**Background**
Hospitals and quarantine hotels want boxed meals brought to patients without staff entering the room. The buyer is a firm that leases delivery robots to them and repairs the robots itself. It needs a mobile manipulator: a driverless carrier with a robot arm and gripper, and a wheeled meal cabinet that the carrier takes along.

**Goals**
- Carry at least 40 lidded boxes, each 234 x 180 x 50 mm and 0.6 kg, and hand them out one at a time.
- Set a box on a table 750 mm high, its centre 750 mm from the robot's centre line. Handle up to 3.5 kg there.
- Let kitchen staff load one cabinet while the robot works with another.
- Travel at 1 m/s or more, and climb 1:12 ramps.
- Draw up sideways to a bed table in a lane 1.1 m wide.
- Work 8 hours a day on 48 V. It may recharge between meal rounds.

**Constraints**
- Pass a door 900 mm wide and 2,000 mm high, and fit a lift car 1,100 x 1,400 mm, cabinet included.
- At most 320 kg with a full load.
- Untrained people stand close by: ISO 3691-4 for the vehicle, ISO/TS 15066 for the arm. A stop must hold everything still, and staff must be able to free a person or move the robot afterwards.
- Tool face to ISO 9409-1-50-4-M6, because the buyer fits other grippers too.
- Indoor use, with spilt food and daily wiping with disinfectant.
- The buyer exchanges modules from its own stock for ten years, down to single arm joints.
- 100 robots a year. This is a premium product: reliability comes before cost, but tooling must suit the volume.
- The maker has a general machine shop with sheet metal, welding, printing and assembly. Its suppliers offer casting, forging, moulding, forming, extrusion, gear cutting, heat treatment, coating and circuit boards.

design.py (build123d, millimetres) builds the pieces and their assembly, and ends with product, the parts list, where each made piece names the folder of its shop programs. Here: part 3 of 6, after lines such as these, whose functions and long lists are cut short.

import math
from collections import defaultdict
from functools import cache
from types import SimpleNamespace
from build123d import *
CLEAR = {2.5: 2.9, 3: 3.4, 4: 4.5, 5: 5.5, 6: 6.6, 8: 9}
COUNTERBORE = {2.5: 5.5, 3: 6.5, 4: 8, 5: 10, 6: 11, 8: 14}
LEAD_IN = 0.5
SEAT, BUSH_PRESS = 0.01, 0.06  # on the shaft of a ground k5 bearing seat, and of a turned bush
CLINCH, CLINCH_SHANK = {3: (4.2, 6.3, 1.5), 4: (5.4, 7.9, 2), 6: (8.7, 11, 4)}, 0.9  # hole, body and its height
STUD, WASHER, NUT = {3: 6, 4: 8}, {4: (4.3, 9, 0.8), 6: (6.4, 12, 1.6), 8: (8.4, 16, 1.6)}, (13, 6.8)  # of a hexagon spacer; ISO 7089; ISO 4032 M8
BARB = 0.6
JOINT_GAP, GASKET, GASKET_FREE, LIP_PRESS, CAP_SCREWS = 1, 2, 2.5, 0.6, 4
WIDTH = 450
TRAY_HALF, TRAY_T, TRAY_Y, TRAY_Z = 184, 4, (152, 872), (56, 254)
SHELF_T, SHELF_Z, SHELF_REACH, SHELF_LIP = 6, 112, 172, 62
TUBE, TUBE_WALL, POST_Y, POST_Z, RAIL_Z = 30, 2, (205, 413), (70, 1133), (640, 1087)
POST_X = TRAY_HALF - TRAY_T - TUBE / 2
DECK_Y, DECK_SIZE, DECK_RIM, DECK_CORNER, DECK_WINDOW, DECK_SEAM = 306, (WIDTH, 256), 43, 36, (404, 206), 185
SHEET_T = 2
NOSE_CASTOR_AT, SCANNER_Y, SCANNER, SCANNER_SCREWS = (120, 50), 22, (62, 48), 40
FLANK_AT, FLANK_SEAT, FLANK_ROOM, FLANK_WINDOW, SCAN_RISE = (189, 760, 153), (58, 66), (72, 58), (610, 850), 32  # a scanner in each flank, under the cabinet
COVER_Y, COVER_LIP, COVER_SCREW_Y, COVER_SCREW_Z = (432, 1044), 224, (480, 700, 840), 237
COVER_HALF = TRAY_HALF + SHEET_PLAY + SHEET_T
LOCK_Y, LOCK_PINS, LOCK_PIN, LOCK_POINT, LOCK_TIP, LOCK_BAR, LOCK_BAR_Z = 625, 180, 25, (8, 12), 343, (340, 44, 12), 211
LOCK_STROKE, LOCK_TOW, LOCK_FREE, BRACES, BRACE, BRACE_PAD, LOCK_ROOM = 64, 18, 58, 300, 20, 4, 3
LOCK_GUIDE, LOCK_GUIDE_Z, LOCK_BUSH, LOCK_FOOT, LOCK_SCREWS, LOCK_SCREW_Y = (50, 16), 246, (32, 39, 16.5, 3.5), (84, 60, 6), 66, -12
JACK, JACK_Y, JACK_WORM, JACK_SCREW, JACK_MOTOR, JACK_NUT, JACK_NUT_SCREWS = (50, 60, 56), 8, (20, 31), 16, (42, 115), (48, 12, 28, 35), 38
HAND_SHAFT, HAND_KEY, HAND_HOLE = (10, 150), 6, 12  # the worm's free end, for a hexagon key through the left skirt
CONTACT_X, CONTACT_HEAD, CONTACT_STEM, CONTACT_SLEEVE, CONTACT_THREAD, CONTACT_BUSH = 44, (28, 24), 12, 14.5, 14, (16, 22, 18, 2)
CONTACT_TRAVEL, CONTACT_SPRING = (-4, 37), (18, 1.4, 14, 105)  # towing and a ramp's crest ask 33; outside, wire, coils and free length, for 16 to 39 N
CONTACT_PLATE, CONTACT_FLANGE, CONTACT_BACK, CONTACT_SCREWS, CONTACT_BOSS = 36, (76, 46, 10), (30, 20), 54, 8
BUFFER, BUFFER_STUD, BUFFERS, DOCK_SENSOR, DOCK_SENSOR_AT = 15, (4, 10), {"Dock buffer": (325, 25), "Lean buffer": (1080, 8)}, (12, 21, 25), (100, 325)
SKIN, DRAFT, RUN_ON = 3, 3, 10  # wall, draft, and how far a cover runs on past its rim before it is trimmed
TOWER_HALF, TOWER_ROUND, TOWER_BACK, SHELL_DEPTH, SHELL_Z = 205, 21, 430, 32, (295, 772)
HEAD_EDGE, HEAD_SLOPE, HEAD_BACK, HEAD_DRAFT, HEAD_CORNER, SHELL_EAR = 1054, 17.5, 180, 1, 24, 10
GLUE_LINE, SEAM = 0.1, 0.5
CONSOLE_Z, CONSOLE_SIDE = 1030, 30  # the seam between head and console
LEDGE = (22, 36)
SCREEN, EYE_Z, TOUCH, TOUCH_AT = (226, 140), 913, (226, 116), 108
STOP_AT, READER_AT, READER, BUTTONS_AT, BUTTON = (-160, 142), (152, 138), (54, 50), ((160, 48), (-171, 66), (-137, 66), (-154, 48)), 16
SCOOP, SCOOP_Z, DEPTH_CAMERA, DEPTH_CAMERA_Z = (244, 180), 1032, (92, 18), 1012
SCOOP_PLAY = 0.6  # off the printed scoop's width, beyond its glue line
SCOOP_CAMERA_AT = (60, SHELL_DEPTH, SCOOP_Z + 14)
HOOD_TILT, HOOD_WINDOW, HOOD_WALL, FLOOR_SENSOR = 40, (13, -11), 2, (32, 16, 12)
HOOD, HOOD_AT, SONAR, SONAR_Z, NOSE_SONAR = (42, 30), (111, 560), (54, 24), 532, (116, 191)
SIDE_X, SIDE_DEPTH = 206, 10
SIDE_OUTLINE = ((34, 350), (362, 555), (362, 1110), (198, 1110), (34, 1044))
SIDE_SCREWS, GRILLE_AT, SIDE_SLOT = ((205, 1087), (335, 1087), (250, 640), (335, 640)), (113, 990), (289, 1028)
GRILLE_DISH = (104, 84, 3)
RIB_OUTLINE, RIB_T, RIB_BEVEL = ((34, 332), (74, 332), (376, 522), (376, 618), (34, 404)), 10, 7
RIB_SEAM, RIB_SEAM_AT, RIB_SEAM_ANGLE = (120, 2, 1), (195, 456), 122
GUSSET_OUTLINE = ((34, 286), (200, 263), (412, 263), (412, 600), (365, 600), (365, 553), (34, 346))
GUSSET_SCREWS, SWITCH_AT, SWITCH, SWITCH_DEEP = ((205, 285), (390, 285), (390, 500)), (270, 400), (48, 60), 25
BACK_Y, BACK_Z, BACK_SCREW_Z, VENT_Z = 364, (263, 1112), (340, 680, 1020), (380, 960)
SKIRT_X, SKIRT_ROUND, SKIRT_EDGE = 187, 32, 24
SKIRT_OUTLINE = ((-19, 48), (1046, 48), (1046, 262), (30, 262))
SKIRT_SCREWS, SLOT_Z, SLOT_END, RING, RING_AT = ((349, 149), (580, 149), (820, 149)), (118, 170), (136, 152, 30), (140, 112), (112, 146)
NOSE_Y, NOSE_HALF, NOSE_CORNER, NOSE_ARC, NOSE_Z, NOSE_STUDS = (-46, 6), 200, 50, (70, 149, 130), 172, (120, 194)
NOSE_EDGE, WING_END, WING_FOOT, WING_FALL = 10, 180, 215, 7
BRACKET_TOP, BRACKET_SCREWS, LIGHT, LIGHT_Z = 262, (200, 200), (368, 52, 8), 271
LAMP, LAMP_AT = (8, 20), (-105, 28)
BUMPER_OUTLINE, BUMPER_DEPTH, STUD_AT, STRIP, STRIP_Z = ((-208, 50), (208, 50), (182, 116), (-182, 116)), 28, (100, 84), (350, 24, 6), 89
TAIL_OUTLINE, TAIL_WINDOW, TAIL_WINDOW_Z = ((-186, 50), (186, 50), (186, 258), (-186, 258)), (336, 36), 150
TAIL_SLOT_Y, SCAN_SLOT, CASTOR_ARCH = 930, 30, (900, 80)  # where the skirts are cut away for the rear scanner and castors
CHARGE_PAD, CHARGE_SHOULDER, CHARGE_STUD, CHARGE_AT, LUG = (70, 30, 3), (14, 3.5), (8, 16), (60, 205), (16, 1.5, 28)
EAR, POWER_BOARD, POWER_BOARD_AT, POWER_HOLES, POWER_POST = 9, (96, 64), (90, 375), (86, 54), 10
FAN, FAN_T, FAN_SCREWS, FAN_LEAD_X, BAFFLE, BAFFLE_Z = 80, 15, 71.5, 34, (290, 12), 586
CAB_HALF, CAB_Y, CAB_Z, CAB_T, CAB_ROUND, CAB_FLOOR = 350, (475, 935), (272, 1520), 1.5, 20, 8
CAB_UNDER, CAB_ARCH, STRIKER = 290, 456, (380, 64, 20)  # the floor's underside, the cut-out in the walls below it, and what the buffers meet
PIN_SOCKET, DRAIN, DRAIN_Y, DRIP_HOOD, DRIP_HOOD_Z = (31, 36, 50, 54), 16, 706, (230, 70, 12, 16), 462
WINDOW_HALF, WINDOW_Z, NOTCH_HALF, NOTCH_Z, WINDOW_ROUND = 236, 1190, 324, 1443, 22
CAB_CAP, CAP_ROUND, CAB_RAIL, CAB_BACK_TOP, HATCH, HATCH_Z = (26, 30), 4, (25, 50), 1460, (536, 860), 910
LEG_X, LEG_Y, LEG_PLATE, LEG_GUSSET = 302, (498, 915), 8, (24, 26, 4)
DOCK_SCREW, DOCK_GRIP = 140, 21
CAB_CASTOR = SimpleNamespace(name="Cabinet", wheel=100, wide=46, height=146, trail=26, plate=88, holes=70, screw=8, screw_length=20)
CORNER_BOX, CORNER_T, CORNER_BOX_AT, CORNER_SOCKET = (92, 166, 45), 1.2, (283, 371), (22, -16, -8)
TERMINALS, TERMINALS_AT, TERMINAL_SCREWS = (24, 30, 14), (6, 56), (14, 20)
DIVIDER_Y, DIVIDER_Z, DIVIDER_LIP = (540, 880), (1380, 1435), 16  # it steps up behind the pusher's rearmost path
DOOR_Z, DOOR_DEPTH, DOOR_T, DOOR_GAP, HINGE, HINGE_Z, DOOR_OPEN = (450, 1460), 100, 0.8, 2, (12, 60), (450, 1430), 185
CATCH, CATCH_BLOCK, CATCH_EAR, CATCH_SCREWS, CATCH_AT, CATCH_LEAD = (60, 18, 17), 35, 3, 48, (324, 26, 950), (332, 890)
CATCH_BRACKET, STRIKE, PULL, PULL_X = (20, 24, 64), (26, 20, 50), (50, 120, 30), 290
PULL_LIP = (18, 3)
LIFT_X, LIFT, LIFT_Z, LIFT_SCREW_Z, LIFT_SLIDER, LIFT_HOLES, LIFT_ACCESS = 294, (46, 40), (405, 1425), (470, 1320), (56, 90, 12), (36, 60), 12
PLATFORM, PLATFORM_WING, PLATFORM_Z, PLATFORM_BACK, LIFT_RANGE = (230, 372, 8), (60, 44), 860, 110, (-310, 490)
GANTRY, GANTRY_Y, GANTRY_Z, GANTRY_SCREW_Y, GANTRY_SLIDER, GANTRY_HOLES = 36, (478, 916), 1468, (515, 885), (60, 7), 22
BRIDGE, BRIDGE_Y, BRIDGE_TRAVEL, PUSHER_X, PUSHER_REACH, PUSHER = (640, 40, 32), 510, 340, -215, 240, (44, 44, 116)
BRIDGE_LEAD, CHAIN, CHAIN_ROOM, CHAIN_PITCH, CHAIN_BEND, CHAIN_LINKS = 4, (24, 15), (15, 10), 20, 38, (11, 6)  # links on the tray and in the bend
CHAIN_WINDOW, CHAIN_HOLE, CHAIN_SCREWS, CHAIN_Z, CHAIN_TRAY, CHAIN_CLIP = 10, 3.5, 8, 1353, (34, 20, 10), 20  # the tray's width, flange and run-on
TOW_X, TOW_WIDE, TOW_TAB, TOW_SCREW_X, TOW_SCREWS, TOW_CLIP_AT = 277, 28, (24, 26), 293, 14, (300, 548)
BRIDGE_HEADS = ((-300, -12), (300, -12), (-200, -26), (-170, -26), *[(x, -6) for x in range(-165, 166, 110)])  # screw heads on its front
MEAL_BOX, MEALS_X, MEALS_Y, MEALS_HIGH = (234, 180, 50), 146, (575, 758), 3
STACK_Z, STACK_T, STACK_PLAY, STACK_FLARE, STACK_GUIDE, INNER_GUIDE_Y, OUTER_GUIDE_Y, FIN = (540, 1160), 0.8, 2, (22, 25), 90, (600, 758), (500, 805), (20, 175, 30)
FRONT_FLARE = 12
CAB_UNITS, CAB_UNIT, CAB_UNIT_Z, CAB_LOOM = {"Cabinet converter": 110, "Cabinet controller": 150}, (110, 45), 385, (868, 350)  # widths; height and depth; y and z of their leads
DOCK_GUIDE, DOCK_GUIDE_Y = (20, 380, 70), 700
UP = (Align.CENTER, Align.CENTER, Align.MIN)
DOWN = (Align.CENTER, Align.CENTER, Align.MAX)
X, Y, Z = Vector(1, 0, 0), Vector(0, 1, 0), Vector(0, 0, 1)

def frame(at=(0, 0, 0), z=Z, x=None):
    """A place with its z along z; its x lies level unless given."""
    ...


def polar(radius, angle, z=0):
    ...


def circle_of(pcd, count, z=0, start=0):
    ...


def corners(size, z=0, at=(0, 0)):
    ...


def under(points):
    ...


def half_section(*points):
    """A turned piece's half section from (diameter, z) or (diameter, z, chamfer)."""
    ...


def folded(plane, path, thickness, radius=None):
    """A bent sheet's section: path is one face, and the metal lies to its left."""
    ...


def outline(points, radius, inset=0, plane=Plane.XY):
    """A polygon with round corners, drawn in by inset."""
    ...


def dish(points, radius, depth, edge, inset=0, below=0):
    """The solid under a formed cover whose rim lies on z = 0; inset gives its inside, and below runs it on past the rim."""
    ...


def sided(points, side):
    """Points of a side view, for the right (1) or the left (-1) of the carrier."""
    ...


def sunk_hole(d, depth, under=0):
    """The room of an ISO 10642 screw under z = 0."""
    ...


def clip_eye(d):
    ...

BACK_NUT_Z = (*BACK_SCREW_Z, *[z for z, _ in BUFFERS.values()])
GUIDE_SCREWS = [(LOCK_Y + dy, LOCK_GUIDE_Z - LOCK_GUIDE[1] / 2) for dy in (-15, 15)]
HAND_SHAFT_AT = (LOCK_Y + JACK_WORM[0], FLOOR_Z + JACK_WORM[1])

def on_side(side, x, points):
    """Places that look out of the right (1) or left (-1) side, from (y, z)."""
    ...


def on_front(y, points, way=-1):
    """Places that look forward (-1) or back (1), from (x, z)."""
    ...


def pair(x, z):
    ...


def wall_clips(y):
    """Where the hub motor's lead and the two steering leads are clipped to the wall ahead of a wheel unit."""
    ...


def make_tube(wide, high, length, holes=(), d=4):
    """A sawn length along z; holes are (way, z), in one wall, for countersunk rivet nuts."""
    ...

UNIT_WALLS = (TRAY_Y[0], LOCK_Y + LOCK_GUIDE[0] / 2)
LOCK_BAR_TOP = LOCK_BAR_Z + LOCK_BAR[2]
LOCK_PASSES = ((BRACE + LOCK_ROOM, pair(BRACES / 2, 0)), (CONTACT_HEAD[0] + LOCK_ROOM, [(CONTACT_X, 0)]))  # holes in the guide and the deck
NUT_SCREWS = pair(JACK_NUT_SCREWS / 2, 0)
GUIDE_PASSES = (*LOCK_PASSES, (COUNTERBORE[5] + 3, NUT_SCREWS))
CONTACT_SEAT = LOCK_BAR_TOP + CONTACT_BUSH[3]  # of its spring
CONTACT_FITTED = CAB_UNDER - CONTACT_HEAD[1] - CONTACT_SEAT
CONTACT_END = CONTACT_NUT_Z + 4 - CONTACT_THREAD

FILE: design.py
def make_lock_actuator_nut():
    """It travels on the jack's screw, with its flange under the bar."""
    flange, flange_t, body, long = JACK_NUT
    with BuildPart() as nut:
        revolve(half_section((JACK_SCREW + 0.1, -long), (body, -long), (body, -flange_t), (flange, -flange_t), (flange, 0), (JACK_SCREW + 0.1, 0)), Axis.Z)
        with Locations(*NUT_SCREWS):
            Hole(2.5, flange_t)
    return nut.part


def make_lock_bar():
    with BuildPart() as bar:
        with BuildSketch():
            SlotOverall(LOCK_BAR[0], LOCK_BAR[1])
        extrude(amount=LOCK_BAR[2])
        Hole(JACK_SCREW / 2 + 1)
        with Locations(*NUT_SCREWS):
            Hole(CLEAR[5] / 2)
        with Locations(*pair(LOCK_PINS / 2, 0), *pair(BRACES / 2, 0)):
            Hole(CLEAR[8] / 2)
        with Locations((CONTACT_X, 0)):
            Hole(CONTACT_BUSH[0] / 2)
    return bar.part


def make_lock_pin(stock=0):
    """It tows the cabinet, whose floor slides on it over sills and ramps; its point finds the hole from 9 off."""
    length, body = LOCK_TIP - LOCK_BAR_TOP, LOCK_PIN - 0.08 + 2 * stock
    with BuildPart() as pin:
        revolve(half_section((0, 0), (body, 0, LEAD_IN + stock), (body, length - LOCK_POINT[1] - 1.4 * stock), (LOCK_POINT[0], length), (0, length)), Axis.Z)
        with Locations(frame(z=-Z)):
            Hole(4, 16)
    return pin.part


def make_brace_post():
    """It bears under the cabinet's floor while the arm works, so that the cabinet's weight keeps the carrier upright."""
    with BuildPart() as post:
        Cylinder(BRACE / 2, CAB_UNDER - BRACE_PAD - LOCK_BAR_TOP, align=UP)
        with Locations(frame(z=-Z)):
            Hole(4, 16)
    return post.part


LOCK_GUIDE_AT = frame((0, LOCK_Y, LOCK_GUIDE_Z - LOCK_GUIDE[1] / 2), X)


def make_lock_guide():
    """A flat bar along z."""
    half = TRAY_HALF - TRAY_T
    with BuildPart() as guide:
        Box(*LOCK_GUIDE, 2 * half)
        with Locations(*[frame((0, 0, side * LOCK_PINS / 2), Y) for side in (-1, 1)]):
            Hole(LOCK_BUSH[0] / 2)
        for d, spots in GUIDE_PASSES:
            with Locations(*[frame((0, 0, x), Y) for x, _ in spots]):
                Hole(d / 2)
        with Locations(*[frame((y - LOCK_Y, 0, side * half), Z * side) for side in (-1, 1) for y, _ in GUIDE_SCREWS]):
            Hole(3, 14)
        with Locations(*[LOCK_GUIDE_AT.inverse() * at for at in wall_clips(UNIT_WALLS[1])]):
            Hole(2, 9)
    return guide.part


def make_flanged_bush(bore, seat, flange, length, flange_t):
    outside = seat + BUSH_PRESS * seat / LOCK_BUSH[0]  # sold as s7
    with BuildPart() as bush:
        revolve(half_section((bore, -length), (outside, -length, LEAD_IN), (outside, 0), (flange, 0), (flange, flange_t), (bore, flange_t, LEAD_IN)), Axis.Z)
    return bush.part


def make_dock_contact_head():
    """Its stem slides in the lock's bar, and a spring keeps its face on the cabinet's plate until the lock is down; the stem's end is z = 0."""
    (d, high), stem, face, stop = CONTACT_HEAD, CONTACT_STEM - 0.08, CAB_UNDER - CONTACT_END, CONTACT_SEAT - CONTACT_TRAVEL[0] - CONTACT_END
    with BuildPart() as head:
        revolve(half_section((0, 0), (CONTACT_STEM, 0, LEAD_IN), (CONTACT_STEM, CONTACT_THREAD), (stem, CONTACT_THREAD), (stem, stop), (CONTACT_SLEEVE, stop),
                             (CONTACT_SLEEVE, face - high), (d, face - high, 2), (d, face, 1), (0, face)), Axis.Z)
    return head.part


def make_contact_spring():
    outside, wire_d, *_ = CONTACT_SPRING
    with BuildPart() as spring:
        Cylinder(outside / 2, CONTACT_FITTED, align=UP)
        Hole(outside / 2 - wire_d)
    return spring.part


def contact_screws(z=0):
    return [Vector(0, way * CONTACT_SCREWS / 2, z) for way in (-1, 1)]


def make_dock_contact_plate():
    """Its bosses stand on the cabinet's floor, its rings lie flush with the underside, and its leads leave a potted back."""
    with BuildPart() as plate:
        with Locations((0, 0, GASKET)):
            Cylinder(CONTACT_PLATE / 2, CAB_FLOOR + GASKET, align=DOWN)
            Cylinder(CONTACT_BACK[0] / 2, CONTACT_FLANGE[2] + CONTACT_BACK[1], align=UP)
        with BuildSketch(Plane.XY.offset(GASKET)):
            SlotOverall(*CONTACT_FLANGE[:2], rotation=90)
        extrude(amount=CONTACT_FLANGE[2])
        with Locations(*contact_screws()):
            Cylinder(CONTACT_BOSS / 2, GASKET, align=UP)
        with Locations(*under(contact_screws())):
            Hole(2, CONTACT_FLANGE[2])
    return plate.part


def make_contact_gasket():
    """As cut; the plate squeezes it by a fifth, down to its bosses."""
    with BuildPart() as gasket:
        with BuildSketch():
            SlotOverall(*CONTACT_FLANGE[:2], rotation=90)
        extrude(amount=GASKET_FREE)
        Hole(CONTACT_PLATE / 2 + 0.25)
        with Locations(*contact_screws()):
            Hole(CONTACT_BOSS / 2 + 0.25)
    return gasket.part


def make_buffer(length):
    with BuildPart() as buffer:
        Cylinder(BUFFER / 2, length, align=UP)
        Cylinder(BUFFER_STUD[0] / 2, BUFFER_STUD[1], align=DOWN)
    return buffer.part


def make_dock_sensor():
    d, out, neck = DOCK_SENSOR
    with BuildPart() as sensor:
        revolve(half_section((0, -neck), (d, -neck, LEAD_IN), (d, 0), (d + 5, 0), (d + 5, 4), (d, 4), (d, out, LEAD_IN), (0, out)), Axis.Z)
    return sensor.part


def make_charging_contact():
    """Its shoulder passes the cover, so that the nut clamps the lug on copper."""
    with BuildPart() as contact:
        add(make_block(*CHARGE_PAD))
        Cylinder(CHARGE_SHOULDER[0] / 2, CHARGE_SHOULDER[1], align=DOWN)
        Cylinder(CHARGE_STUD[0] / 2, CHARGE_STUD[1], align=DOWN)
    return contact.part


def make_charging_lug():
    d, t, long = LUG
    with BuildPart() as lug:
        Cylinder(d / 2, t, align=UP)
        Box(8, long - 10, t, align=(Align.CENTER, Align.MIN, Align.MIN))
        with Locations(frame((0, long - 12, 4), Y)):
            Cylinder(4, 12, align=UP)
        Hole(WASHER[CHARGE_STUD[0]][0] / 2)
    return lug.part


def make_status_lamp():
    d, long = LAMP
    with BuildPart() as lamp:
        revolve(half_section((0, -long), (d - 0.2, -long), (d - 0.2, 0), (d + 3, 0), (d + 3, 2.5, 1.5), (0, 2.5)), Axis.Z)
    return lamp.part


def make_snap_in(wide, high, deep, radius, wall):
    """A hollow bezel that is pushed into a panel whose face is z = 0; barbs on its long sides catch behind the wall."""
    with BuildPart() as bezel:
        add(make_block(wide + 6, high + 6, 1.5, radius + 3))
        with BuildSketch():
            RectangleRounded(wide - 0.4, high - 0.4, radius)
        extrude(amount=-deep)
        with BuildSketch(Plane.XZ):
            for side in (-1, 1):
                Polygon(*sided(((wide / 2 - 1, -wall), (wide / 2 - 1, -wall - 5), (wide / 2 - 0.2, -wall - 5), (wide / 2 + BARB, -wall)), side), align=None)
        extrude(amount=high / 6, both=True)
        with BuildSketch(Plane.XY.offset(1.5)):
            RectangleRounded(wide - 3.4, high - 3.4, radius - 1.5)
        extrude(amount=-deep, mode=Mode.SUBTRACT)
    return bezel.part


def make_block(wide, high, deep, radius=3):
    """A bought unit in a plain case, standing on z = 0."""
    with BuildPart() as block:
        with BuildSketch():
            RectangleRounded(wide, high, radius)
        extrude(amount=deep)
    return block.part


# ---------------------------------------------------------------- carrier skin
SLOPE = Location((0, 0, HEAD_EDGE), (HEAD_SLOPE, 0, 0))  # the head's top, y up the slope
SHELL_OUTLINE = ((-TOWER_HALF, SHELL_Z[0] - 50), (TOWER_HALF, SHELL_Z[0] - 50), (TOWER_HALF, SHELL_Z[1] + 50), (-TOWER_HALF, SHELL_Z[1] + 50))
DECK_OUTLINE = [(i * DECK_SIZE[0] / 2, k * DECK_SIZE[1] / 2) for i, k in ((-1, -1), (1, -1), (1, 1), (-1, 1))]
SKIRT_DEPTH = WIDTH / 2 - SKIRT_X
HOOD_PLANE = Plane(Location((0, *HOOD_WINDOW), (HOOD_TILT, 0, 0)))
FLOOR_SENSOR_AT = HOOD_PLANE.location * frame((0, 0, -HOOD_WALL), -Z)


def under_slope(y, depth=0):
    """The height of a plane that lies so deep under the head's top."""
    return HEAD_EDGE + y * math.tan(math.radians(HEAD_SLOPE)) - depth / math.cos(math.radians(HEAD_SLOPE))


def front_shell_body(inset=0, below=0):
    return dish(SHELL_OUTLINE, 30, SHELL_DEPTH, TOWER_ROUND, inset, below)


def head_outline(grow=0, plane=Plane.XY):
    """The head from the front, with its round lower corners."""
    with BuildSketch(plane) as sketch:
        with Locations((0, SHELL_Z[1] + SEAM - grow)):
            RectangleRounded(2 * (TOWER_HALF + 2 + grow), WIDTH, HEAD_CORNER + grow, align=(Align.CENTER, Align.MIN))
    return sketch.sketch


def make_front_shell():
    with BuildPart() as shell:
        add(front_shell_body())
        add(front_shell_body(SKIN), mode=Mode.SUBTRACT)
        with Locations((0, SHELL_Z[0])):
            Box(WIDTH, SHELL_Z[1] + SHELL_EAR - SHELL_Z[0], WIDTH, align=(Align.CENTER, Align.MIN, Align.CENTER), mode=Mode.INTERSECT)
        with BuildSketch():
            add(head_outline(SEAM))
            with Locations(*pair(*HOOD_AT)):
                RectangleRounded(*HOOD, 7)
            with Locations((0, SONAR_Z)):
                SlotOverall(*SONAR, rotation=90)
        extrude(amount=SHELL_DEPTH, mode=Mode.SUBTRACT)
    return shell.part


def make_sensor_hood():
    """A recess whose window looks down at the floor, 700 ahead; its flange lies on z = 0 behind the shell."""
    with BuildPart() as hood:
        with BuildSketch():
            with Locations((0, 3)):
                RectangleRounded(HOOD[0] + 10, HOOD[1] + 16, 8)
        extrude(amount=-24)
        split(bisect_by=HOOD_PLANE.offset(-HOOD_WALL), keep=Keep.TOP)
        with BuildSketch():
            RectangleRounded(HOOD[0] - 0.6, HOOD[1] - 0.6, 6.7)
        extrude(amount=SKIN)
        with BuildSketch() as mouth:  # it runs straight through the shell, and slopes behind it
            RectangleRounded(HOOD[0] - 4, HOOD[1] - 4, 5)
        with BuildSketch(HOOD_PLANE):
            RectangleRounded(HOOD[0] - 10, 12, 4)
        loft(mode=Mode.SUBTRACT)
        extrude(mouth.sketch, amount=SKIN, mode=Mode.SUBTRACT)
        with BuildSketch(HOOD_PLANE):
            SlotOverall(24, 8)
        extrude(amount=-HOOD_WALL, mode=Mode.SUBTRACT)
    return hood.part


def make_sonar():
    """Two transducers in one case that fills its slot; the flange lies on z = 0 behind the shell."""
    with BuildPart() as sonar:
        with BuildSketch():
            SlotOverall(SONAR[0] + 6, SONAR[1] + 3)
        extrude(amount=-12)
        with BuildSketch():
            SlotOverall(SONAR[0] - 0.6, SONAR[1] - 0.6)
        extrude(amount=SKIN + 0.5)
        with BuildSketch(Plane.XY.offset(SKIN + 0.5)):
            with Locations(*pair((SONAR[0] - SONAR[1]) / 2 - 1, 0)):
                Circle(9.5)
                Circle(7.5, mode=Mode.SUBTRACT)
        extrude(amount=-2, mode=Mode.SUBTRACT)
    return sonar.part


def head_body(inset=0, below=0):
    with BuildPart() as body:
        with Locations((0, inset, SHELL_Z[1] - 50)):
            Box(WIDTH, SHELL_DEPTH - inset + below, 400, align=(Align.CENTER, Align.MIN, Align.MIN))
        split(bisect_by=Plane(SLOPE).offset(-inset), keep=Keep.BOTTOM)
        for side in (-1, 1):
            split(bisect_by=Plane((side * (TOWER_HALF - inset), SHELL_DEPTH, 0), z_dir=(side, -math.tan(math.radians(DRAFT)), 0)), keep=Keep.BOTTOM)
        fillet(body.edges().filter_by(lambda e: e.center().Y < SHELL_DEPTH - 1 and e.center().Z > SHELL_Z[1]), TOWER_ROUND - inset)
    return body.part


def scoop_outline(inset=0, play=0):
    """The camera scoop from the front."""
    wide, bottom = (size - play for size in SCOOP)
    right = [(bottom / 2, SCOOP_Z), (wide / 2, SCOOP_Z + 16), (wide / 2, HEAD_EDGE + 18)]
    return outline(right + [(-x, z) for x, z in right[::-1]], 4.5, inset, Plane.XZ)


def make_head():
    with BuildPart() as head:
        add(head_body())
        add(head_body(SKIN, 1), mode=Mode.SUBTRACT)
        extrude(head_outline(0, Plane.XZ), amount=WIDTH, both=True, mode=Mode.INTERSECT)
        with BuildSketch(Plane.XZ):
            with Locations((0, EYE_Z)):
                RectangleRounded(*SCREEN, 5)
            with Locations((0, DEPTH_CAMERA_Z)):
                SlotOverall(*DEPTH_CAMERA)
        extrude(amount=-2 * SKIN, mode=Mode.SUBTRACT)
        extrude(scoop_outline(), amount=SHELL_DEPTH, dir=Y, mode=Mode.SUBTRACT)
    return head.part


def console_body(inset=0, beyond=0):
    """In the slope's axes; its ends stand upright and its rim lies level."""
    front, back, rim = SHELL_DEPTH + 2 * GLUE_LINE - 2 * beyond, HEAD_BACK + 2 * beyond, CONSOLE_Z - beyond
    top = lambda y: under_slope(y, inset)
    with BuildPart() as body:
        with BuildSketch(Plane.YZ):
            Polygon(*[tuple(point(SLOPE.inverse(), (0, y, z)))[1:] for y, z in ((front - beyond, rim), (back + beyond, rim), (back, top(back)), (front, top(front)))], align=None)
        extrude(amount=WIDTH / 2, both=True)
        for side in (-1, 1):
            split(bisect_by=Plane((side * (TOWER_HALF - inset), 0, -CONSOLE_SIDE), z_dir=(side, 0, math.tan(math.radians(HEAD_DRAFT)))), keep=Keep.BOTTOM)
        fillet(body.faces().filter_by(Axis.Z).edges().filter_by(Axis.Y), TOWER_ROUND - inset)
    return body.part


def make_console():
    with BuildPart() as console:
        add(console_body())
        add(console_body(SKIN, 1), mode=Mode.SUBTRACT)
        with BuildSketch():
            with Locations((0, TOUCH_AT)):
                RectangleRounded(*TOUCH, 5)
            with Locations(READER_AT):
                RectangleRounded(*READER, 5)
            with Locations(STOP_AT):
                Circle(11.25)  # IEC 60947-5-1 panel hole
            with Locations(*BUTTONS_AT):
                Circle(BUTTON / 2 + 0.1)
        extrude(amount=-2 * SKIN, mode=Mode.SUBTRACT)
    return console.part


def make_console_ledge():
    back = POST_Y[0] - TUBE / 2
    path = [(back, under_slope(back, SKIN) - LEDGE[1]), *[(y, under_slope(y, SKIN)) for y in (back, back - LEDGE[0])]]
    with BuildPart() as ledge:
        extrude(folded(Plane.YZ, path, SHEET_T), amount=POST_X + TUBE / 2 - 4, both=True)
    return ledge.part


def make_camera_scoop():
    with BuildPart() as scoop:
        extrude(scoop_outline(GLUE_LINE, SCOOP_PLAY), amount=SHELL_DEPTH, dir=Y)
        add(head_body(), mode=Mode.INTERSECT)
        extrude(scoop_outline(4), amount=SHELL_DEPTH - 10, dir=Y, mode=Mode.SUBTRACT)
        with Locations(frame(SCOOP_CAMERA_AT, Y)):
            Hole(6)
    return scoop.part


def make_panel_unit(wide, high, deep, radius=5):
    """A display, reader or camera: its glass fills a window, and its flange lies on z = 0 behind the shell."""
    with BuildPart() as unit:
        with BuildSketch():
            RectangleRounded(wide + 8, high + 8, radius)
        extrude(amount=-deep)
        with BuildSketch():
            RectangleRounded(wide - 0.6, high - 0.6, radius - 0.31)
        extrude(amount=SKIN)
    return unit.part


def make_depth_camera():
    wide, high = DEPTH_CAMERA
    with BuildPart() as camera:
        add(make_panel_unit(wide, high, 22, high / 2))
        with BuildSketch(Plane.XY.offset(SKIN)):  # rim
            SlotOverall(wide - 1, high - 1)
            SlotOverall(wide - 4, high - 4, mode=Mode.SUBTRACT)
        extrude(amount=0.8)
        with Locations(*[(x, 0, SKIN) for x in (-25, 0, 25)]):  # lenses
            Hole(4, 1)
    return camera.part


def make_scoop_camera():
    with BuildPart() as camera:
        revolve(half_section((0, -12), (20, -12), (20, 0), (11.8, 0), (11.8, 11), (8, 11), (7, 10), (0, 10)), Axis.Z)
    return camera.part


def make_stop_button():
    with BuildPart() as button:
        revolve(half_section((0, -42), (22, -42), (22, 2), (29, 2), (29, 14), (24, 14), (24, 20), (40, 20, 2), (40, 33, 4), (0, 35)), Axis.Z)
    return button.part


def make_push_button():
    with BuildPart() as button:
        revolve(half_section((0, -24), (BUTTON, -24), (BUTTON, 0), (BUTTON + 3, 0), (BUTTON + 1, 2), (BUTTON - 3, 2), (BUTTON - 3, 1), (0, 1)), Axis.Z)
    return button.part


def deck_rim_body(inset=0, below=0):
    return dish(DECK_OUTLINE, DECK_CORNER, DECK_RIM, 6, inset, below)


def deck_rim_ring():
    with BuildPart() as rim:
        add(deck_rim_body())
        add(deck_rim_body(SKIN), mode=Mode.SUBTRACT)
        with BuildSketch():
            RectangleRounded(*DECK_WINDOW, 20)
        extrude(amount=DECK_RIM, mode=Mode.SUBTRACT)
    return rim.part


def make_deck_rim():
    """One end of the rim, from seam to seam."""
    with BuildPart() as end:
        add(deck_rim_ring())
        split(bisect_by=Plane.YZ.offset(DECK_SEAM + SEAM), keep=Keep.TOP)
    return end.part


def make_deck_rim_strip():
    with BuildPart() as strip:
        add(deck_rim_ring())
        with Locations((0, -DECK_WINDOW[1] / 2)):
            Box(2 * (DECK_SEAM - SEAM), WIDTH, WIDTH, align=(Align.CENTER, Align.MAX, Align.CENTER), mode=Mode.INTERSECT)
    return strip.part


def side_panel_body(side, inset=0, below=0):
    mouth, floor, deep = GRILLE_DISH
    wider = inset * math.tan(math.atan2(2 * deep, mouth - floor) / 2)
    with BuildPart() as body:
        add(dish(sided(SIDE_OUTLINE, side), 16, SIDE_DEPTH, 7, inset, below))
        with Locations((side * GRILLE_AT[0], GRILLE_AT[1], SIDE_DEPTH - inset)):  # the speaker's dish
            Cone(floor / 2 + wider, mouth / 2 + wider, deep, align=DOWN, mode=Mode.SUBTRACT)
    return body.part


def make_side_panel(side):
    with BuildPart() as panel:
        add(side_panel_body(side))
        add(side_panel_body(side, SKIN), mode=Mode.SUBTRACT)
        with BuildSketch():
            with Locations(*sided(SIDE_SCREWS, side)):
                Circle(CLEAR[4] / 2)
            with Locations(*sided([GRILLE_AT], side)):
                with Locations((0, 0), *circle_of(24, 6), *circle_of(48, 12)):
                    Circle(2)
            with Locations(*sided([SIDE_SLOT], side)):
                SlotOverall(30, 8, rotation=90)
        extrude(amount=SIDE_DEPTH, mode=Mode.SUBTRACT)
    return panel.part


def rib_seam(side):
    return Pos(side * RIB_SEAM_AT[0], RIB_SEAM_AT[1], RIB_T) * Rot(Z=side * RIB_SEAM_ANGLE)


def make_side_rib(side):
    with BuildPart() as rib:
        extrude(outline(sided(RIB_OUTLINE, side), 12), amount=RIB_T, dir=Z)
        chamfer(rib.faces().sort_by(Axis.Z)[-1].edges(), RIB_BEVEL)
        with Locations(rib_seam(side)):
            Box(*RIB_SEAM, align=DOWN, mode=Mode.SUBTRACT)
    return rib.part


def make_gusset():
    with BuildPart() as gusset:
        extrude(outline(GUSSET_OUTLINE, 3), amount=SKIN, dir=Z)
        with BuildSketch():
            with Locations(*GUSSET_SCREWS):
                Circle(CLEAR[4] / 2)
            with Locations(SWITCH_AT):
                RectangleRounded(*SWITCH, 5)
        extrude(amount=SKIN, mode=Mode.SUBTRACT)
    return gusset.part


def make_main_switch():
    with BuildPart() as switch:
        add(make_snap_in(*SWITCH, SWITCH_DEEP, 5, SKIN))
        with Locations((0, 0, -SWITCH_DEEP)):
            add(make_block(SWITCH[0] - 9, SWITCH[1] - 9, SWITCH_DEEP - 2))
            Box(14, 26, SWITCH_DEEP + 3, align=UP)  # rocker
    return switch.part


def make_back_cover():
    with BuildPart() as cover:
        path = [(TOWER_HALF, BACK_Y), (TOWER_HALF, TOWER_BACK), (-TOWER_HALF, TOWER_BACK), (-TOWER_HALF, BACK_Y)]
        extrude(folded(Plane.XY.offset(BACK_Z[0]), path, SHEET_T, 16), amount=BACK_Z[1] - BACK_Z[0], dir=Z)
        with Locations(*on_front(TOWER_BACK, [*[p for z in BACK_NUT_Z for p in pair(POST_X, z)], *[(p.X, p.Y) for p in corners((FAN_SCREWS,) * 2, 0, (0, VENT_Z[1]))]], 1)):
            Hole(CLEAR[4] / 2, SHEET_T)
        for side in (-1, 1):
            with Locations(*on_side(side, TOWER_HALF, GUSSET_SCREWS[1:])):
                Hole(CLINCH[4][0] / 2, SHEET_T)
        with Locations(*on_front(TOWER_BACK, [DOCK_SENSOR_AT], 1)):
            Hole(DOCK_SENSOR[0] / 2 + 0.25, SHEET_T)
        with BuildSketch(Plane.XZ.offset(-TOWER_BACK)):  # air in below and out above
            with Locations(*[(0, z) for z in VENT_Z]):
                with GridLocations(1, 10, 1, 6):
                    SlotOverall(60, 6)
        extrude(amount=SHEET_T, mode=Mode.SUBTRACT)
    return cover.part


def slot_outline(side):
    """The scanner's slot in a side view."""
    end, z, high = SLOT_END
    with BuildSketch() as slot:
        Polygon(*sided(((-40, SLOT_Z[0]), (end / 3, SLOT_Z[0]), (end - high / 2, z - high / 2), (end - high / 2, z + high / 2), (end / 3, SLOT_Z[1]), (-40, SLOT_Z[1])), side), align=None)
        with Locations((side * (end - high / 2), z)):
            Circle(high / 2)
    return slot.sketch


def skirt_openings(side):
    end, openings = SKIRT_OUTLINE[1][0] + 24, {"scanner slot": slot_outline(side)}
    for name, front, back, z, high in (("flank window", *FLANK_WINDOW, FLANK_AT[2] + SCAN_RISE, SCAN_SLOT), ("tail slot", TAIL_SLOT_Y, end, TAIL_WINDOW_Z, SCAN_SLOT),
                                       ("castor arch", CASTOR_ARCH[0], end, CASTOR_ARCH[1] / 2, CASTOR_ARCH[1])):
        with BuildSketch() as opening:
            with Locations((side * (front + back) / 2, z)):
                RectangleRounded(back - front, high, 8)
        openings[name] = opening.sketch
    return openings


def skirt_body(side, inset=0, below=0):
    return dish(sided(SKIRT_OUTLINE, side), SKIRT_ROUND, SKIRT_DEPTH, SKIRT_EDGE, inset, below)


def make_skirt(side):
    with BuildPart() as skirt:
        add(skirt_body(side))
        add(skirt_body(side, SKIN), mode=Mode.SUBTRACT)
        for opening in skirt_openings(side).values():
            extrude(opening, amount=SKIRT_DEPTH, dir=Z, mode=Mode.SUBTRACT)
        with Locations(*sided(SKIRT_SCREWS, side)):
            Hole(CLEAR[4] / 2)
        if side < 0:
            with Locations(*sided([HAND_SHAFT_AT], side)):
                Hole(HAND_HOLE / 2)  # the key's way to the lock
    return skirt.part


def make_ring_trim():
    with BuildPart() as trim:
        with BuildSketch():
            with Locations(RING_AT):
                Circle(RING[0] / 2)
                Circle(RING[1] / 2, mode=Mode.SUBTRACT)
            add(slot_outline(1), mode=Mode.SUBTRACT)
        extrude(amount=SHEET_T)
    return trim.part


def nose_body(inset=0, below=0):
    """z runs forward from the rim, y is the height."""
    depth, (arc_y, arc_z, arc_r), lean = NOSE_Y[1] - NOSE_Y[0], NOSE_ARC, math.tan(math.radians(DRAFT))
    with BuildPart() as body:
        with BuildSketch(Plane.XZ.offset(-NOSE_Z + 20)) as plan:
            Polygon(*[(side * (NOSE_HALF - inset - z * lean), z) for side, z in ((-1, -30), (1, -30), (1, depth - inset), (-1, depth - inset))], align=None)
            fillet(plan.vertices().group_by(Axis.Y)[-1], NOSE_CORNER - inset)
        extrude(amount=-200)
        with Locations(frame((0, arc_z, NOSE_Y[1] - arc_y), X, -Z)):
            Cylinder(arc_r - inset, WIDTH, mode=Mode.INTERSECT)
        split(bisect_by=Plane((0, NOSE_Z + inset, 0), z_dir=(0, 1, -lean / 2)), keep=Keep.TOP)
        rim = body.edges().filter_by(lambda e: e.bounding_box().max.Z > -20)
        fillet(rim.filter_by(lambda e: e.bounding_box().min.Y > NOSE_Z + 10), NOSE_EDGE - inset)
        fillet(body.faces().sort_by(Axis.Y)[0].edges().filter_by(lambda e: e.bounding_box().max.Z > -20), 4.5 - inset)
        split(bisect_by=Plane.XY.offset(-below), keep=Keep.TOP)
    return body.part


def make_nose():
    with BuildPart() as nose:
        add(nose_body())
        add(nose_body(SKIN, 1), mode=Mode.SUBTRACT)
        split(bisect_by=Plane.XY.offset(GLUE_LINE), keep=Keep.TOP)
        with BuildSketch():
            with Locations(*pair(*NOSE_SONAR)):
                SlotOverall(*SONAR)
        extrude(amount=NOSE_Y[1] - NOSE_Y[0], mode=Mode.SUBTRACT)
    return nose.part


def make_nose_wing(side):
    """It carries the nose's curve on past the light band, and runs out along the skirt's top; a piece of its own"""
    (arc_y, arc_z, arc_r), front, inner = NOSE_ARC, NOSE_Y[1] + SEAM, LIGHT[0] / 2 + SEAM
    start, crest = math.degrees(math.acos((front - arc_y) / arc_r)), 90 - WING_FALL
    with BuildPart() as wing:
        with BuildSketch(Plane.YZ.offset(side * inner)):
            with BuildLine():
                arc = CenterArc((arc_y, arc_z), arc_r, crest, start - crest)
                tip = (WING_END, (arc @ 0).Y - (WING_END - (arc @ 0).X) * math.tan(math.radians(WING_FALL)))
                Polyline(arc @ 1, (front, WING_FOOT), (WING_END, WING_FOOT), tip, arc @ 0)
            make_face()
        extrude(amount=SKIRT_DEPTH, dir=X * side)
        split(bisect_by=Plane((side * NOSE_HALF, NOSE_Y[1], 0), z_dir=(side, -math.tan(math.radians(DRAFT)), 0)), keep=Keep.BOTTOM)
        fillet(wing.faces().sort_by(Axis((0, 0, 0), X * side))[-1].edges().sort_by(Axis.Z)[-2:], NOSE_EDGE)
        with Locations(frame(X * side * SKIRT_X, X * side)):
            add(skirt_body(side, -GLUE_LINE, RUN_ON), mode=Mode.SUBTRACT)
    return wing.part


def make_nose_bracket():
    back = TRAY_Y[0] - SHELF_T
    with BuildPart() as bracket:
        extrude(folded(Plane.YZ, [(NOSE_Y[1], BRACKET_TOP), (NOSE_Y[1], SLOT_Z[1]), (back, SLOT_Z[1]), (back, BRACKET_SCREWS[1] + 15)], SHEET_T), amount=TRAY_HALF, both=True)
        with Locations(*on_front(NOSE_Y[1], pair(NOSE_STUDS[0] / 2, NOSE_STUDS[1]))):
            Hole(CLEAR[4] / 2, SHEET_T)
        with Locations(*on_front(NOSE_Y[1], pair(*NOSE_SONAR))):
            Hole(6, SHEET_T)  # leads
        with Locations(*on_front(back, pair(BRACKET_SCREWS[0] / 2, BRACKET_SCREWS[1]), 1)):
            Hole(CLINCH[4][0] / 2, SHEET_T)
        with Locations(*on_front(back, pair(NOSE_STUDS[0] / 2, NOSE_STUDS[1]), 1)):
            Hole(6, SHEET_T)  # the driver's way to the nose's screws
        with Locations((*LAMP_AT, SLOT_Z[1] + SHEET_T)):
            Hole(LAMP[0] / 2, SHEET_T)
    return bracket.part


def make_light_band():
    with BuildPart() as band:
        with BuildSketch():
            RectangleRounded(LIGHT[0], LIGHT[1], 3)
        extrude(amount=LIGHT[2])
    return band.part


def bumper_body(inset=0, below=0):
    return dish(BUMPER_OUTLINE, 14, BUMPER_DEPTH, 9, inset, below)


def make_bumper():
    with BuildPart() as bumper:
        add(bumper_body())
        add(bumper_body(SKIN), mode=Mode.SUBTRACT)
        split(bisect_by=Plane.XY.offset(GLUE_LINE), keep=Keep.TOP)
        with Locations((0, STUD_AT[1])):
            Hole(3)  # the contact strip's lead
    return bumper.part


def make_contact_strip():
    with BuildPart() as strip:
        with BuildSketch():
            RectangleRounded(STRIP[0], STRIP[1], 6)
        extrude(amount=STRIP[2])
        fillet(strip.faces().sort_by(Axis.Z)[-1].edges(), 4)
    return strip.part


def tail_body(inset=0, below=0):
    return dish(TAIL_OUTLINE, 20, BUMPER_DEPTH, 14, inset, below)


def make_tail_cover():
    with BuildPart() as tail:
        add(tail_body())
        add(tail_body(SKIN), mode=Mode.SUBTRACT)
        split(bisect_by=Plane.XY.offset(GLUE_LINE), keep=Keep.TOP)
        with BuildSketch():
            with Locations((0, TAIL_WINDOW_Z)):
                RectangleRounded(*TAIL_WINDOW, 8)  # the rear scanner looks through here
            with Locations(*pair(*CHARGE_AT)):
                Circle(CHARGE_SHOULDER[0] / 2 + 0.25)
            with Locations((0, CHARGE_AT[1])):
                Circle(CORNER_SOCKET[0] / 2 + 0.25)
            with Locations((0, STUD_AT[1])):
                Circle(3)  # the contact strip's lead
        extrude(amount=BUMPER_DEPTH, mode=Mode.SUBTRACT)
    return tail.part

def make_deck_cover():
    half, top = COVER_HALF, TRAY_Z[1] + 2 * SHEET_T
    with BuildPart() as cover:
        extrude(folded(Plane.XZ.offset(-COVER_Y[1]), [(half, COVER_LIP), (half, top), (-half, top), (-half, COVER_LIP)], SHEET_T), amount=COVER_Y[1] - COVER_Y[0], dir=-Y)
        for d, spots in ((LOCK_PIN + LOCK_ROOM, pair(LOCK_PINS / 2, 0)), *LOCK_PASSES):
            with Locations(*[(x, LOCK_Y, top) for x, _ in spots]):
                Hole(d / 2, SHEET_T)
        with BuildSketch(Plane.YZ):  # notches for the lock guide's screws
            with Locations((LOCK_Y, LOCK_GUIDE_Z)):
                RectangleRounded(LOCK_GUIDE[0], 40, 4, align=(Align.CENTER, Align.MAX))
        extrude(amount=half, both=True, mode=Mode.SUBTRACT)
        for side in (-1, 1):
            with Locations(*on_side(side, half, [(y, COVER_SCREW_Z) for y in COVER_SCREW_Y])):
                Hole(CLEAR[4] / 2, SHEET_T)
    return cover.part


def make_scanner():
    d, high = SCANNER
    with BuildPart() as scanner:
        revolve(half_section((0, 0), (d, 0), (d, 14, 2), (d - 16, 14), (d - 22, high, 2), (0, high)), Axis.Z)
        with Locations(*[frame((x, y, 0), -Z) for x, y in pair(SCANNER_SCREWS / 2, 0)]):
            Hole(2, 7)
    return scanner.part


# ---------------------------------------------------------------- cabinet
CAB_INSIDE = CAB_HALF - CAB_T
CAB_BACK = CAB_Y[1] - CAB_T
CAB_FLOOR_Z = CAB_UNDER + CAB_FLOOR
CAB_RAIL_Y = CAB_Y[0] + CAB_T + CAB_ROUND
LIFT_Y = CAB_BACK - CAB_RAIL[0]
LIFT_NUTS = [(z - sum(LIFT_Z) / 2, 0, -LIFT[1]) for z in LIFT_SCREW_Z]
LIFT_FACE = LIFT_Y - LIFT[1] - LIFT_SLIDER[2]
GANTRY_X = CAB_INSIDE - CAB_RAIL[0] - GANTRY / 2
BRIDGE_Z = GANTRY_Z + GANTRY + GANTRY_SLIDER[1]
STACK_X = (MEALS_X - MEAL_BOX[0] / 2 - STACK_PLAY, MEALS_X + MEAL_BOX[0] / 2 + STACK_PLAY)
STACK_DEEP = STACK_X[0] - SHEET_T / 2
FRONT_DEEP = MEALS_Y[0] - MEAL_BOX[1] / 2 - STACK_PLAY - CAB_Y[0] - CAB_T
CAB_UNIT_EARS = [Vector(0, way * (CAB_UNIT[0] + EAR) / 2) for way in (-1, 1)]
CAB_UNIT_SCREWS = [p for ear in CAB_UNIT_EARS for p in pair(MEALS_X, CAB_UNIT_Z + ear.Y)]
FLOOR_SCREWS = [p + (CONTACT_X, LOCK_Y) for p in contact_screws()]
HINGE_AT = (-CAB_HALF - HINGE[0] / 2, CAB_Y[1] + DOOR_GAP / 2)


def make_cabinet_shell():
    with BuildPart() as shell:
        path = [(-CAB_HALF, CAB_Y[1]), (-CAB_HALF, CAB_Y[0]), (CAB_HALF, CAB_Y[0]), (CAB_HALF, CAB_Y[1])]
        extrude(folded(Plane.XY.offset(CAB_Z[0]), path, CAB_T, CAB_ROUND), amount=CAB_Z[1] - CAB_Z[0], dir=Z)
        with BuildSketch(Plane.XZ.offset(-CAB_Y[0])):
            for half, z in ((WINDOW_HALF, WINDOW_Z), (NOTCH_HALF, NOTCH_Z)):
                with Locations((0, z)):
                    RectangleRounded(2 * half, 500, WINDOW_ROUND, align=(Align.CENTER, Align.MIN))
            with Locations((0, CAB_UNDER)):  # over the carrier
                RectangleRounded(CAB_ARCH, 100, 8, align=(Align.CENTER, Align.MAX))
        extrude(amount=-CAB_T, mode=Mode.SUBTRACT)
        with Locations(*[at * Pos(CORNER_SOCKET[1:]) for at in on_front(CAB_Y[0], pair(*CORNER_BOX_AT))]):
            Hole(22, CAB_T)  # the way to the corner boxes' nuts
    return shell.part


def make_cabinet_floor():
    """Welded tight to the walls and the pin sockets, it is a pan that holds what is spilt."""
    with BuildPart() as floor:
        with BuildSketch() as plan:
            with Locations((0, CAB_Y[0] + CAB_T)):
                Rectangle(2 * CAB_INSIDE, CAB_BACK - CAB_Y[0] - CAB_T, align=(Align.CENTER, Align.MIN))
            fillet(plan.vertices().group_by(Axis.Y)[0], CAB_ROUND)
        extrude(amount=CAB_FLOOR)
        with Locations(*pair(LOCK_PINS / 2, LOCK_Y)):
            Hole(LOCK_PIN / 2 + 0.5)
        with Locations((CONTACT_X, LOCK_Y)):
            Hole(CONTACT_PLATE / 2 + 0.25)
        with Locations(*pair(LEG_X, DRAIN_Y)):
            Hole(DRAIN / 2)  # it is washed out through these, beside the carrier
        with Locations(*under(FLOOR_SCREWS)):
            add(sunk_hole(4, CAB_FLOOR), mode=Mode.SUBTRACT)
        with Locations(*[p for x, y in pair(WIDTH / 2 + 3 + DOCK_GUIDE[0] / 2, DOCK_GUIDE_Y) for p in ((x, y - DOCK_SCREW), (x, y + DOCK_SCREW))]):
            Hole(3)
    return floor.part


def make_pin_socket():
    """It shuts a lock pin's hole from above."""
    bore, outside, deep, high = PIN_SOCKET
    with BuildPart() as socket:
        revolve(half_section((bore, 0, LEAD_IN), (outside, 0), (outside, high, 2), (0, high), (0, deep), (bore, deep)), Axis.Z)
    return socket.part


def make_drain_plug():
    with BuildPart() as plug:
        revolve(half_section((0, -CAB_FLOOR - 2), (DRAIN, -CAB_FLOOR - 2), (DRAIN + 2 * BARB, -CAB_FLOOR), (DRAIN, -CAB_FLOOR), (DRAIN, 0), (DRAIN + 8, 0), (DRAIN + 8, 4, 1), (0, 4)), Axis.Z)
    return plug.part


def make_dock_striker():
    """A channel on the cabinet's front, with its face on y = 0; the dock buffers slide on it, and the dock sensor sees it."""
    long, high, deep = STRIKER
    with BuildPart() as striker:
        extrude(folded(Plane.YZ, [(deep, high / 2), (0, high / 2), (0, -high / 2), (deep, -high / 2)], SHEET_T), amount=long / 2, both=True)
    return striker.part


def make_drip_hood():
    """It hangs on the back wall, y = 0, and sheds what drips from the hatch past the electrics."""
    wide, reach, fall, flange = DRIP_HOOD
    with BuildPart() as hood:
        extrude(folded(Plane.YZ, [(-reach, -fall), (0, 0), (0, flange)], STACK_T), amount=wide / 2, both=True)
    return hood.part


def make_cabinet_back():
    with BuildPart() as back:
        with BuildSketch(Plane.XZ):
            with Locations((0, CAB_Z[0])):
                Rectangle(2 * CAB_INSIDE, CAB_BACK_TOP - CAB_Z[0], align=(Align.CENTER, Align.MIN))
            with Locations((0, HATCH_Z)):
                RectangleRounded(*HATCH, 15, mode=Mode.SUBTRACT)  # loading hatch
            with Locations((0, CAB_UNDER)):
                RectangleRounded(CAB_ARCH, 100, 8, align=(Align.CENTER, Align.MAX), mode=Mode.SUBTRACT)  # over the carrier
            with Locations(*CAB_UNIT_SCREWS):
                Circle(CLEAR[4] / 2, mode=Mode.SUBTRACT)
            with Locations(CATCH_LEAD):
                Circle(4, mode=Mode.SUBTRACT)  # the door switch's lead
            with Locations(*[p for z in LIFT_SCREW_Z for p in pair(LIFT_X, z)]):
                Circle(LIFT_ACCESS / 2, mode=Mode.SUBTRACT)  # the way to the lifts' screws
        extrude(amount=-CAB_T)
    return back.part


def make_divider():
    with BuildPart() as divider:
        path = [(-DIVIDER_LIP, DIVIDER_Y[0]), (SHEET_T / 2, DIVIDER_Y[0]), (SHEET_T / 2, CAB_BACK)]
        extrude(folded(Plane.XY.offset(CAB_FLOOR_Z), path, SHEET_T), amount=DIVIDER_Z[1] - CAB_FLOOR_Z, dir=Z)
        with Locations((0, DIVIDER_Y[1], DIVIDER_Z[0])):
            Box(WIDTH, WIDTH, WIDTH, align=(Align.CENTER, Align.MAX, Align.MIN), mode=Mode.SUBTRACT)
        with Locations(frame((0, *CAB_LOOM), X)):
            Hole(10)  # leads
    return divider.part


def make_cabinet_leg():
    return make_tube(TUBE, TUBE, CAB_UNDER - CAB_CASTOR.height - LEG_PLATE)


def make_leg_plate():
    with BuildPart() as plate:
        with BuildSketch():
            RectangleRounded(CAB_CASTOR.plate + 6, CAB_CASTOR.plate + 6, 6)
        extrude(amount=LEG_PLATE)
        with Locations(*corners((CAB_CASTOR.holes,) * 2)):
            Hole(CLEAR[CAB_CASTOR.screw] / 2)
        Hole(6)  # the leg's vent
    return plate.part


def make_leg_gusset():
    long, high, t = LEG_GUSSET
    with BuildPart() as gusset:
        with BuildSketch():
            Polygon((t, 0), (long, 0), (long, t), (t, high), (0, high), (0, t), align=None)
        extrude(amount=t)
    return gusset.part


def make_top_rail():
    return make_tube(*CAB_RAIL, CAB_BACK - CAB_RAIL_Y, [(X, y - CAB_RAIL_Y) for y in GANTRY_SCREW_Y], 5)


def make_back_rail():
    return make_tube(CAB_RAIL[0], CAB_RAIL[0], 2 * CAB_INSIDE)


def make_lift_post():
    """The lift lies on its +x face, and is screwed from behind."""
    with BuildPart() as post:
        add(make_tube(*CAB_RAIL, DIVIDER_Z[1] - CAB_FLOOR_Z))
        for way, d in ((X, CLEAR[5]), (-X, LIFT_ACCESS)):
            with Locations(*[frame(way * CAB_RAIL[0] / 2 + Z * (z - CAB_FLOOR_Z), way) for z in LIFT_SCREW_Z]):
                Hole(d / 2, TUBE_WALL)
    return post.part


def make_stack_guide(wide, deep, flare=STACK_FLARE[0]):
    """An upright channel; the boxes slide on its face at y = 0, and its flared top leads them back in."""
    high, angle = STACK_Z[1] - STACK_Z[0], STACK_FLARE[1]
    with BuildPart() as guide:
        extrude(folded(Plane.XY, [(-wide / 2, deep), (-wide / 2, 0), (wide / 2, 0), (wide / 2, deep)], STACK_T), amount=high, dir=Z)
        knee = Vector(0, high + 4)
        extrude(folded(Plane.YZ, [knee + polar(flare, 90 - angle), knee, (0, high - 10)], STACK_T), amount=wide / 2 - 4, both=True)
    return guide.part


def make_inner_guide():
    return make_stack_guide(STACK_GUIDE, STACK_DEEP)


def make_front_guide():
    return make_stack_guide(STACK_GUIDE, FRONT_DEEP, FRONT_FLARE)


def make_outer_guide():
    return make_stack_guide(OUTER_GUIDE_Y[1] - OUTER_GUIDE_Y[0], CAB_INSIDE - STACK_X[1])


def make_door_fin():
    """It reaches through the hatch and stands behind the rear stack."""
    foot, deep, toe = FIN
    with BuildPart() as fin:
        extrude(folded(Plane.XY, [(toe, -deep), (0, -deep), (0, 0), (-foot, 0)], STACK_T), amount=STACK_Z[1] - STACK_Z[0], dir=Z)
    return fin.part


def make_top_cap():
    """The outer side lies toward +x."""
    with BuildPart() as cap:
        with BuildSketch() as plan:
            Rectangle(CAB_CAP[0], CAB_Y[1] - CAB_Y[0])
            fillet(plan.vertices().group_by(Axis.X)[-1], CAB_ROUND + CAB_T)
            fillet(plan.vertices().group_by(Axis.X)[0], 4.2)
        extrude(amount=CAB_CAP[1])
        fillet(cap.faces().sort_by(Axis.Z)[-1].edges(), CAP_ROUND)
    return cap.part


def make_pan(wide, high, deep, thickness, radius):
    """A sheet with its four sides folded down from z = deep."""
    with BuildPart() as pan:
        for plane, span, run in ((Plane.XZ, wide, high), (Plane.YZ, high, wide)):
            path = [(span / 2, 0), (span / 2, deep), (-span / 2, deep), (-span / 2, 0)]
            extrude(folded(plane, path, thickness, radius), amount=run / 2 - thickness - radius, both=True)
    return pan.part


def make_corner_box(wired=True):
    with BuildPart() as box:
        add(make_pan(*CORNER_BOX, CORNER_T, CORNER_T))
        with Locations(CORNER_SOCKET[1:]):
            Hole(CORNER_SOCKET[0] / 2 + 0.15)
        if wired:
            with Locations(*corners(TERMINAL_SCREWS, 0, TERMINALS_AT)):
                Hole(CLEAR[3] / 2)
    return box.part


def make_terminal_block():
    with BuildPart() as block:
        add(make_block(*TERMINALS))
        with Locations(*under(corners(TERMINAL_SCREWS))):
            Hole(1.5, 6)
    return block.part


def make_corner_socket():
    d = CORNER_SOCKET[0]
    with BuildPart() as socket:
        revolve(half_section((0, -20), (d, -20), (d, 0), (d + 6, 0), (d + 4, 3), (d - 4, 3), (d - 4, -4), (0, -4)), Axis.Z)
    return socket.part


def make_door():  # its corners, two of which carry the hinges, are welded shut after bending
    with BuildPart() as door:
        add(make_pan(2 * CAB_HALF, DOOR_Z[1] - DOOR_Z[0], DOOR_DEPTH, DOOR_T, DOOR_T))
        with BuildSketch():  # for the pull
            with Locations((-PULL_X, 0)):
                RectangleRounded(*PULL[:2], 5)
        extrude(amount=DOOR_DEPTH, mode=Mode.SUBTRACT)
    return door.part


def make_door_pull():
    """The fingers hook behind its lip."""
    with BuildPart() as pull:
        add(make_snap_in(*PULL, 5, DOOR_T))
        with Locations((1 - PULL[0] / 2, 0, 1.5)):
            Box(PULL_LIP[0], PULL[1] - 8, PULL_LIP[1], align=(Align.MIN, Align.CENTER, Align.MAX))
    return pull.part


def make_door_strike():
    long, high, wide = STRIKE
    with BuildPart() as strike:
        extrude(folded(Plane.XY, [(-long, 0), (0, 0), (0, high)], SHEET_T), amount=wide / 2, both=True)
    return strike.part


def catch_screws(x=0):
    """In the bracket's axes, looking toward +x."""
    return [frame((x, CATCH_AT[1] - CATCH[1] / 2, way * CATCH_SCREWS / 2), X) for way in (-1, 1)]


def make_catch_bracket():
    long, high, wide = CATCH_BRACKET
    with BuildPart() as bracket:
        extrude(folded(Plane.XY, [(-long, 0), (0, 0), (0, high)], SHEET_T), amount=wide / 2, both=True)
        with Locations(*catch_screws()):
            Hole(CLINCH[3][0] / 2, SHEET_T)
    return bracket.part


def make_door_catch():
    """It seats on z = 0 and its poles face +y; the slots set it to the strike."""
    with BuildPart() as catch:
        with Locations((0, -0.4)):
            Box(CATCH[0], CATCH[1] - 0.8, CATCH_EAR, align=UP)
            Box(CATCH_BLOCK, CATCH[1] - 0.8, CATCH[2], align=UP)
        with Locations((0, 0, CATCH[2] / 2)):
            Box(CATCH_BLOCK - 4, CATCH[1], CATCH[2] - 6)
        with BuildSketch():
            with Locations(*pair(CATCH_SCREWS / 2, -0.4)):
                SlotOverall(6, 3.5, rotation=90)
        extrude(amount=CATCH_EAR, mode=Mode.SUBTRACT)
    return catch.part


def make_hinge_half(upper):
    """A weld-on hinge: the lower half carries the pin, and each half has a web toward its own side."""
    d, length = HINGE
    with BuildPart() as half:
        Cylinder(d / 2, length / 2, align=UP if upper else DOWN)
        with Locations((d / 2 - 0.8, (1 if upper else -1) * 1.2, 0)):
            Box(1.6, 16, length / 2, align=(Align.CENTER, Align.MIN if upper else Align.MAX, Align.MIN if upper else Align.MAX))
        Cylinder(3.55 if upper else 3.5, 20 if upper else 18, align=UP, mode=Mode.SUBTRACT if upper else Mode.ADD)
    return half.part


def linear_module(wide, high, length):
    """A module's profile along x, with its running face on z = 0 and a dovetail slot in that face."""
    with BuildPart() as profile:
        with BuildSketch(Plane.YZ):
            Rectangle(wide, high, align=(Align.CENTER, Align.MAX))
            Trapezoid(wide / 2 + 4, 5, 65, align=(Align.CENTER, Align.MAX), mode=Mode.SUBTRACT)
        extrude(amount=length / 2, both=True)
    return profile.part


def linear_slider(wide, length, across, high):
    """A module's carriage, with the tongue that runs in the profile's slot."""
    with BuildPart() as slider:
        with Locations((0, 0, 0.1)):
            Box(length, across, high - 0.1, align=UP)
        with BuildSketch(Plane.YZ):
            with Locations((0, 0.1)):
                Trapezoid(wide / 2 + 3.7, 5, 65, align=(Align.CENTER, Align.MAX))
        extrude(amount=length / 2, both=True)
    return slider.part


def make_lift_module():
    length = LIFT_Z[1] - LIFT_Z[0]
    with BuildPart() as module:
        add(linear_module(*LIFT, length))
        with Locations((length / 2, 0, -LIFT[1])):  # motor with brake
            Box(76, 57, 57, align=(Align.MAX, Align.CENTER, Align.MIN))
        with Locations(*under(LIFT_NUTS)):  # slot nuts in its back
            Hole(2.5, 12)
    return module.part


def make_lift_carriage():
    with BuildPart() as carriage:
        add(linear_slider(LIFT[0], LIFT_SLIDER[1], LIFT_SLIDER[0], LIFT_SLIDER[2]))
        with Locations(*corners(LIFT_HOLES[::-1], LIFT_SLIDER[2])):
            Hole(2.5, 10)
    return carriage.part


def make_platform(side=1):
    """The deck's top lies on z = 0 and its back on y = 0; it runs between the stack guides, and its wing reaches out behind them to the lift."""
    (wide, long, t), (wing, wing_long) = PLATFORM, PLATFORM_WING
    with BuildPart() as platform:
        extrude(folded(Plane.YZ, [(0, -PLATFORM_BACK), (0, 0), (-long, 0)], t, 1.5 * t), amount=wide, both=True)
        plan = ((-wide / 2, 20), (-wide / 2, -long), (wide / 2, -long), (wide / 2, -wing_long), (wide / 2 + wing, -wing_long), (wide / 2 + wing, 20))
        extrude(outline(sided(plan, side), 10), amount=PLATFORM_BACK, dir=-Z, mode=Mode.INTERSECT)
        with Locations(*on_front(0, [(p.X, p.Y) for p in corners(LIFT_HOLES, 0, (side * (LIFT_X - MEALS_X), -PLATFORM_BACK / 2 - 10))], 1)):
            Hole(CLEAR[5] / 2, t)
    return platform.part


def make_gantry_module(driven):
    """Along x; the driven one has its motor under the far end."""
    length, middle = GANTRY_Y[1] - GANTRY_Y[0], sum(GANTRY_Y) / 2
    with BuildPart() as module:
        add(linear_module(GANTRY, GANTRY, length))
        if driven:
            with Locations((length / 2 - 100, 0, -GANTRY)):
                Box(70, GANTRY, 42, align=DOWN)
        with Locations(*[frame((y - middle, 0, CAB_Z[1] - CAB_RAIL[1] / 2 - GANTRY_Z - GANTRY), Y) for y in GANTRY_SCREW_Y]):
            Hole(CLEAR[5] / 2)
    return module.part


def make_gantry_carriage(wide):
    with BuildPart() as carriage:
        add(linear_slider(wide, GANTRY_SLIDER[0], GANTRY - 2, GANTRY_SLIDER[1]))
        with Locations(*[(x, y, GANTRY_SLIDER[1]) for x, y in pair(GANTRY_HOLES / 2, 0)]):
            Hole(2, 9)
    return carriage.part


TOW_Y, TOW_Z = BRIDGE_Y + BRIDGE[1] / 2, CHAIN_Z + 2 * CHAIN_BEND + CHAIN[1]
TOW_THREADS = [Vector(TOW_SCREW_X, -BRIDGE[1] / 2, (way * TOW_SCREWS - BRIDGE[2]) / 2) for way in (-1, 1)]  # in the bridge's end block
TOW_HOLES = on_front(TOW_Y + SHEET_T, [(p.X, BRIDGE_Z - p.Z) for p in TOW_THREADS], 1)
TOW_CLIP = frame((*TOW_CLIP_AT, TOW_Z), -Z, Y)
CHAIN_AT, CHAIN_RUN = Pos(CAB_INSIDE - CHAIN_TRAY[0] / 2, TOW_Y + SHEET_T, CHAIN_Z), CHAIN_LINKS[0] * CHAIN_PITCH
CHAIN_FIXED, CHAIN_MOVING = CHAIN_AT * Pos(0, CHAIN_RUN, 0), CHAIN_AT * frame((0, 0, TOW_Z - CHAIN_Z), -Z, -X)
TRAY_CLIP = CHAIN_FIXED * Pos(-clip_eye(BRIDGE_LEAD).X, CHAIN_PITCH + CHAIN_CLIP, 0)


def make_bridge_module():
    """Along x; it runs with its face down."""
    long, wide, high = BRIDGE
    with BuildPart() as module:
        add(linear_module(wide, high, long - 80))
        with Locations(*pair(long / 2 - 20, 0)):
            Box(40, wide, high, align=DOWN)
        with Locations((long / 2 - 80, -wide / 2, 0)):  # motor
            Box(70, 36, high, align=(Align.CENTER, Align.MAX, Align.MAX))
        with Locations(*corners((2 * GANTRY_X, GANTRY_HOLES), -high)):
            with Locations(frame(z=-Z)):
                CounterBoreHole(CLEAR[4] / 2, COUNTERBORE[4] / 2, 12)
        with Locations(*on_front(wide / 2, BRIDGE_HEADS, 1)):
            Cone(3.5, 2.5, 1.5, align=UP)
        with Locations(*[frame(p, -Y) for p in TOW_THREADS]):
            Hole(2, 10)
    return module.part


def chain_screws(end, z=0):
    return [end * Pos(x, y, z) for x, y in pair(CHAIN_SCREWS / 2, CHAIN_PITCH / 2)]
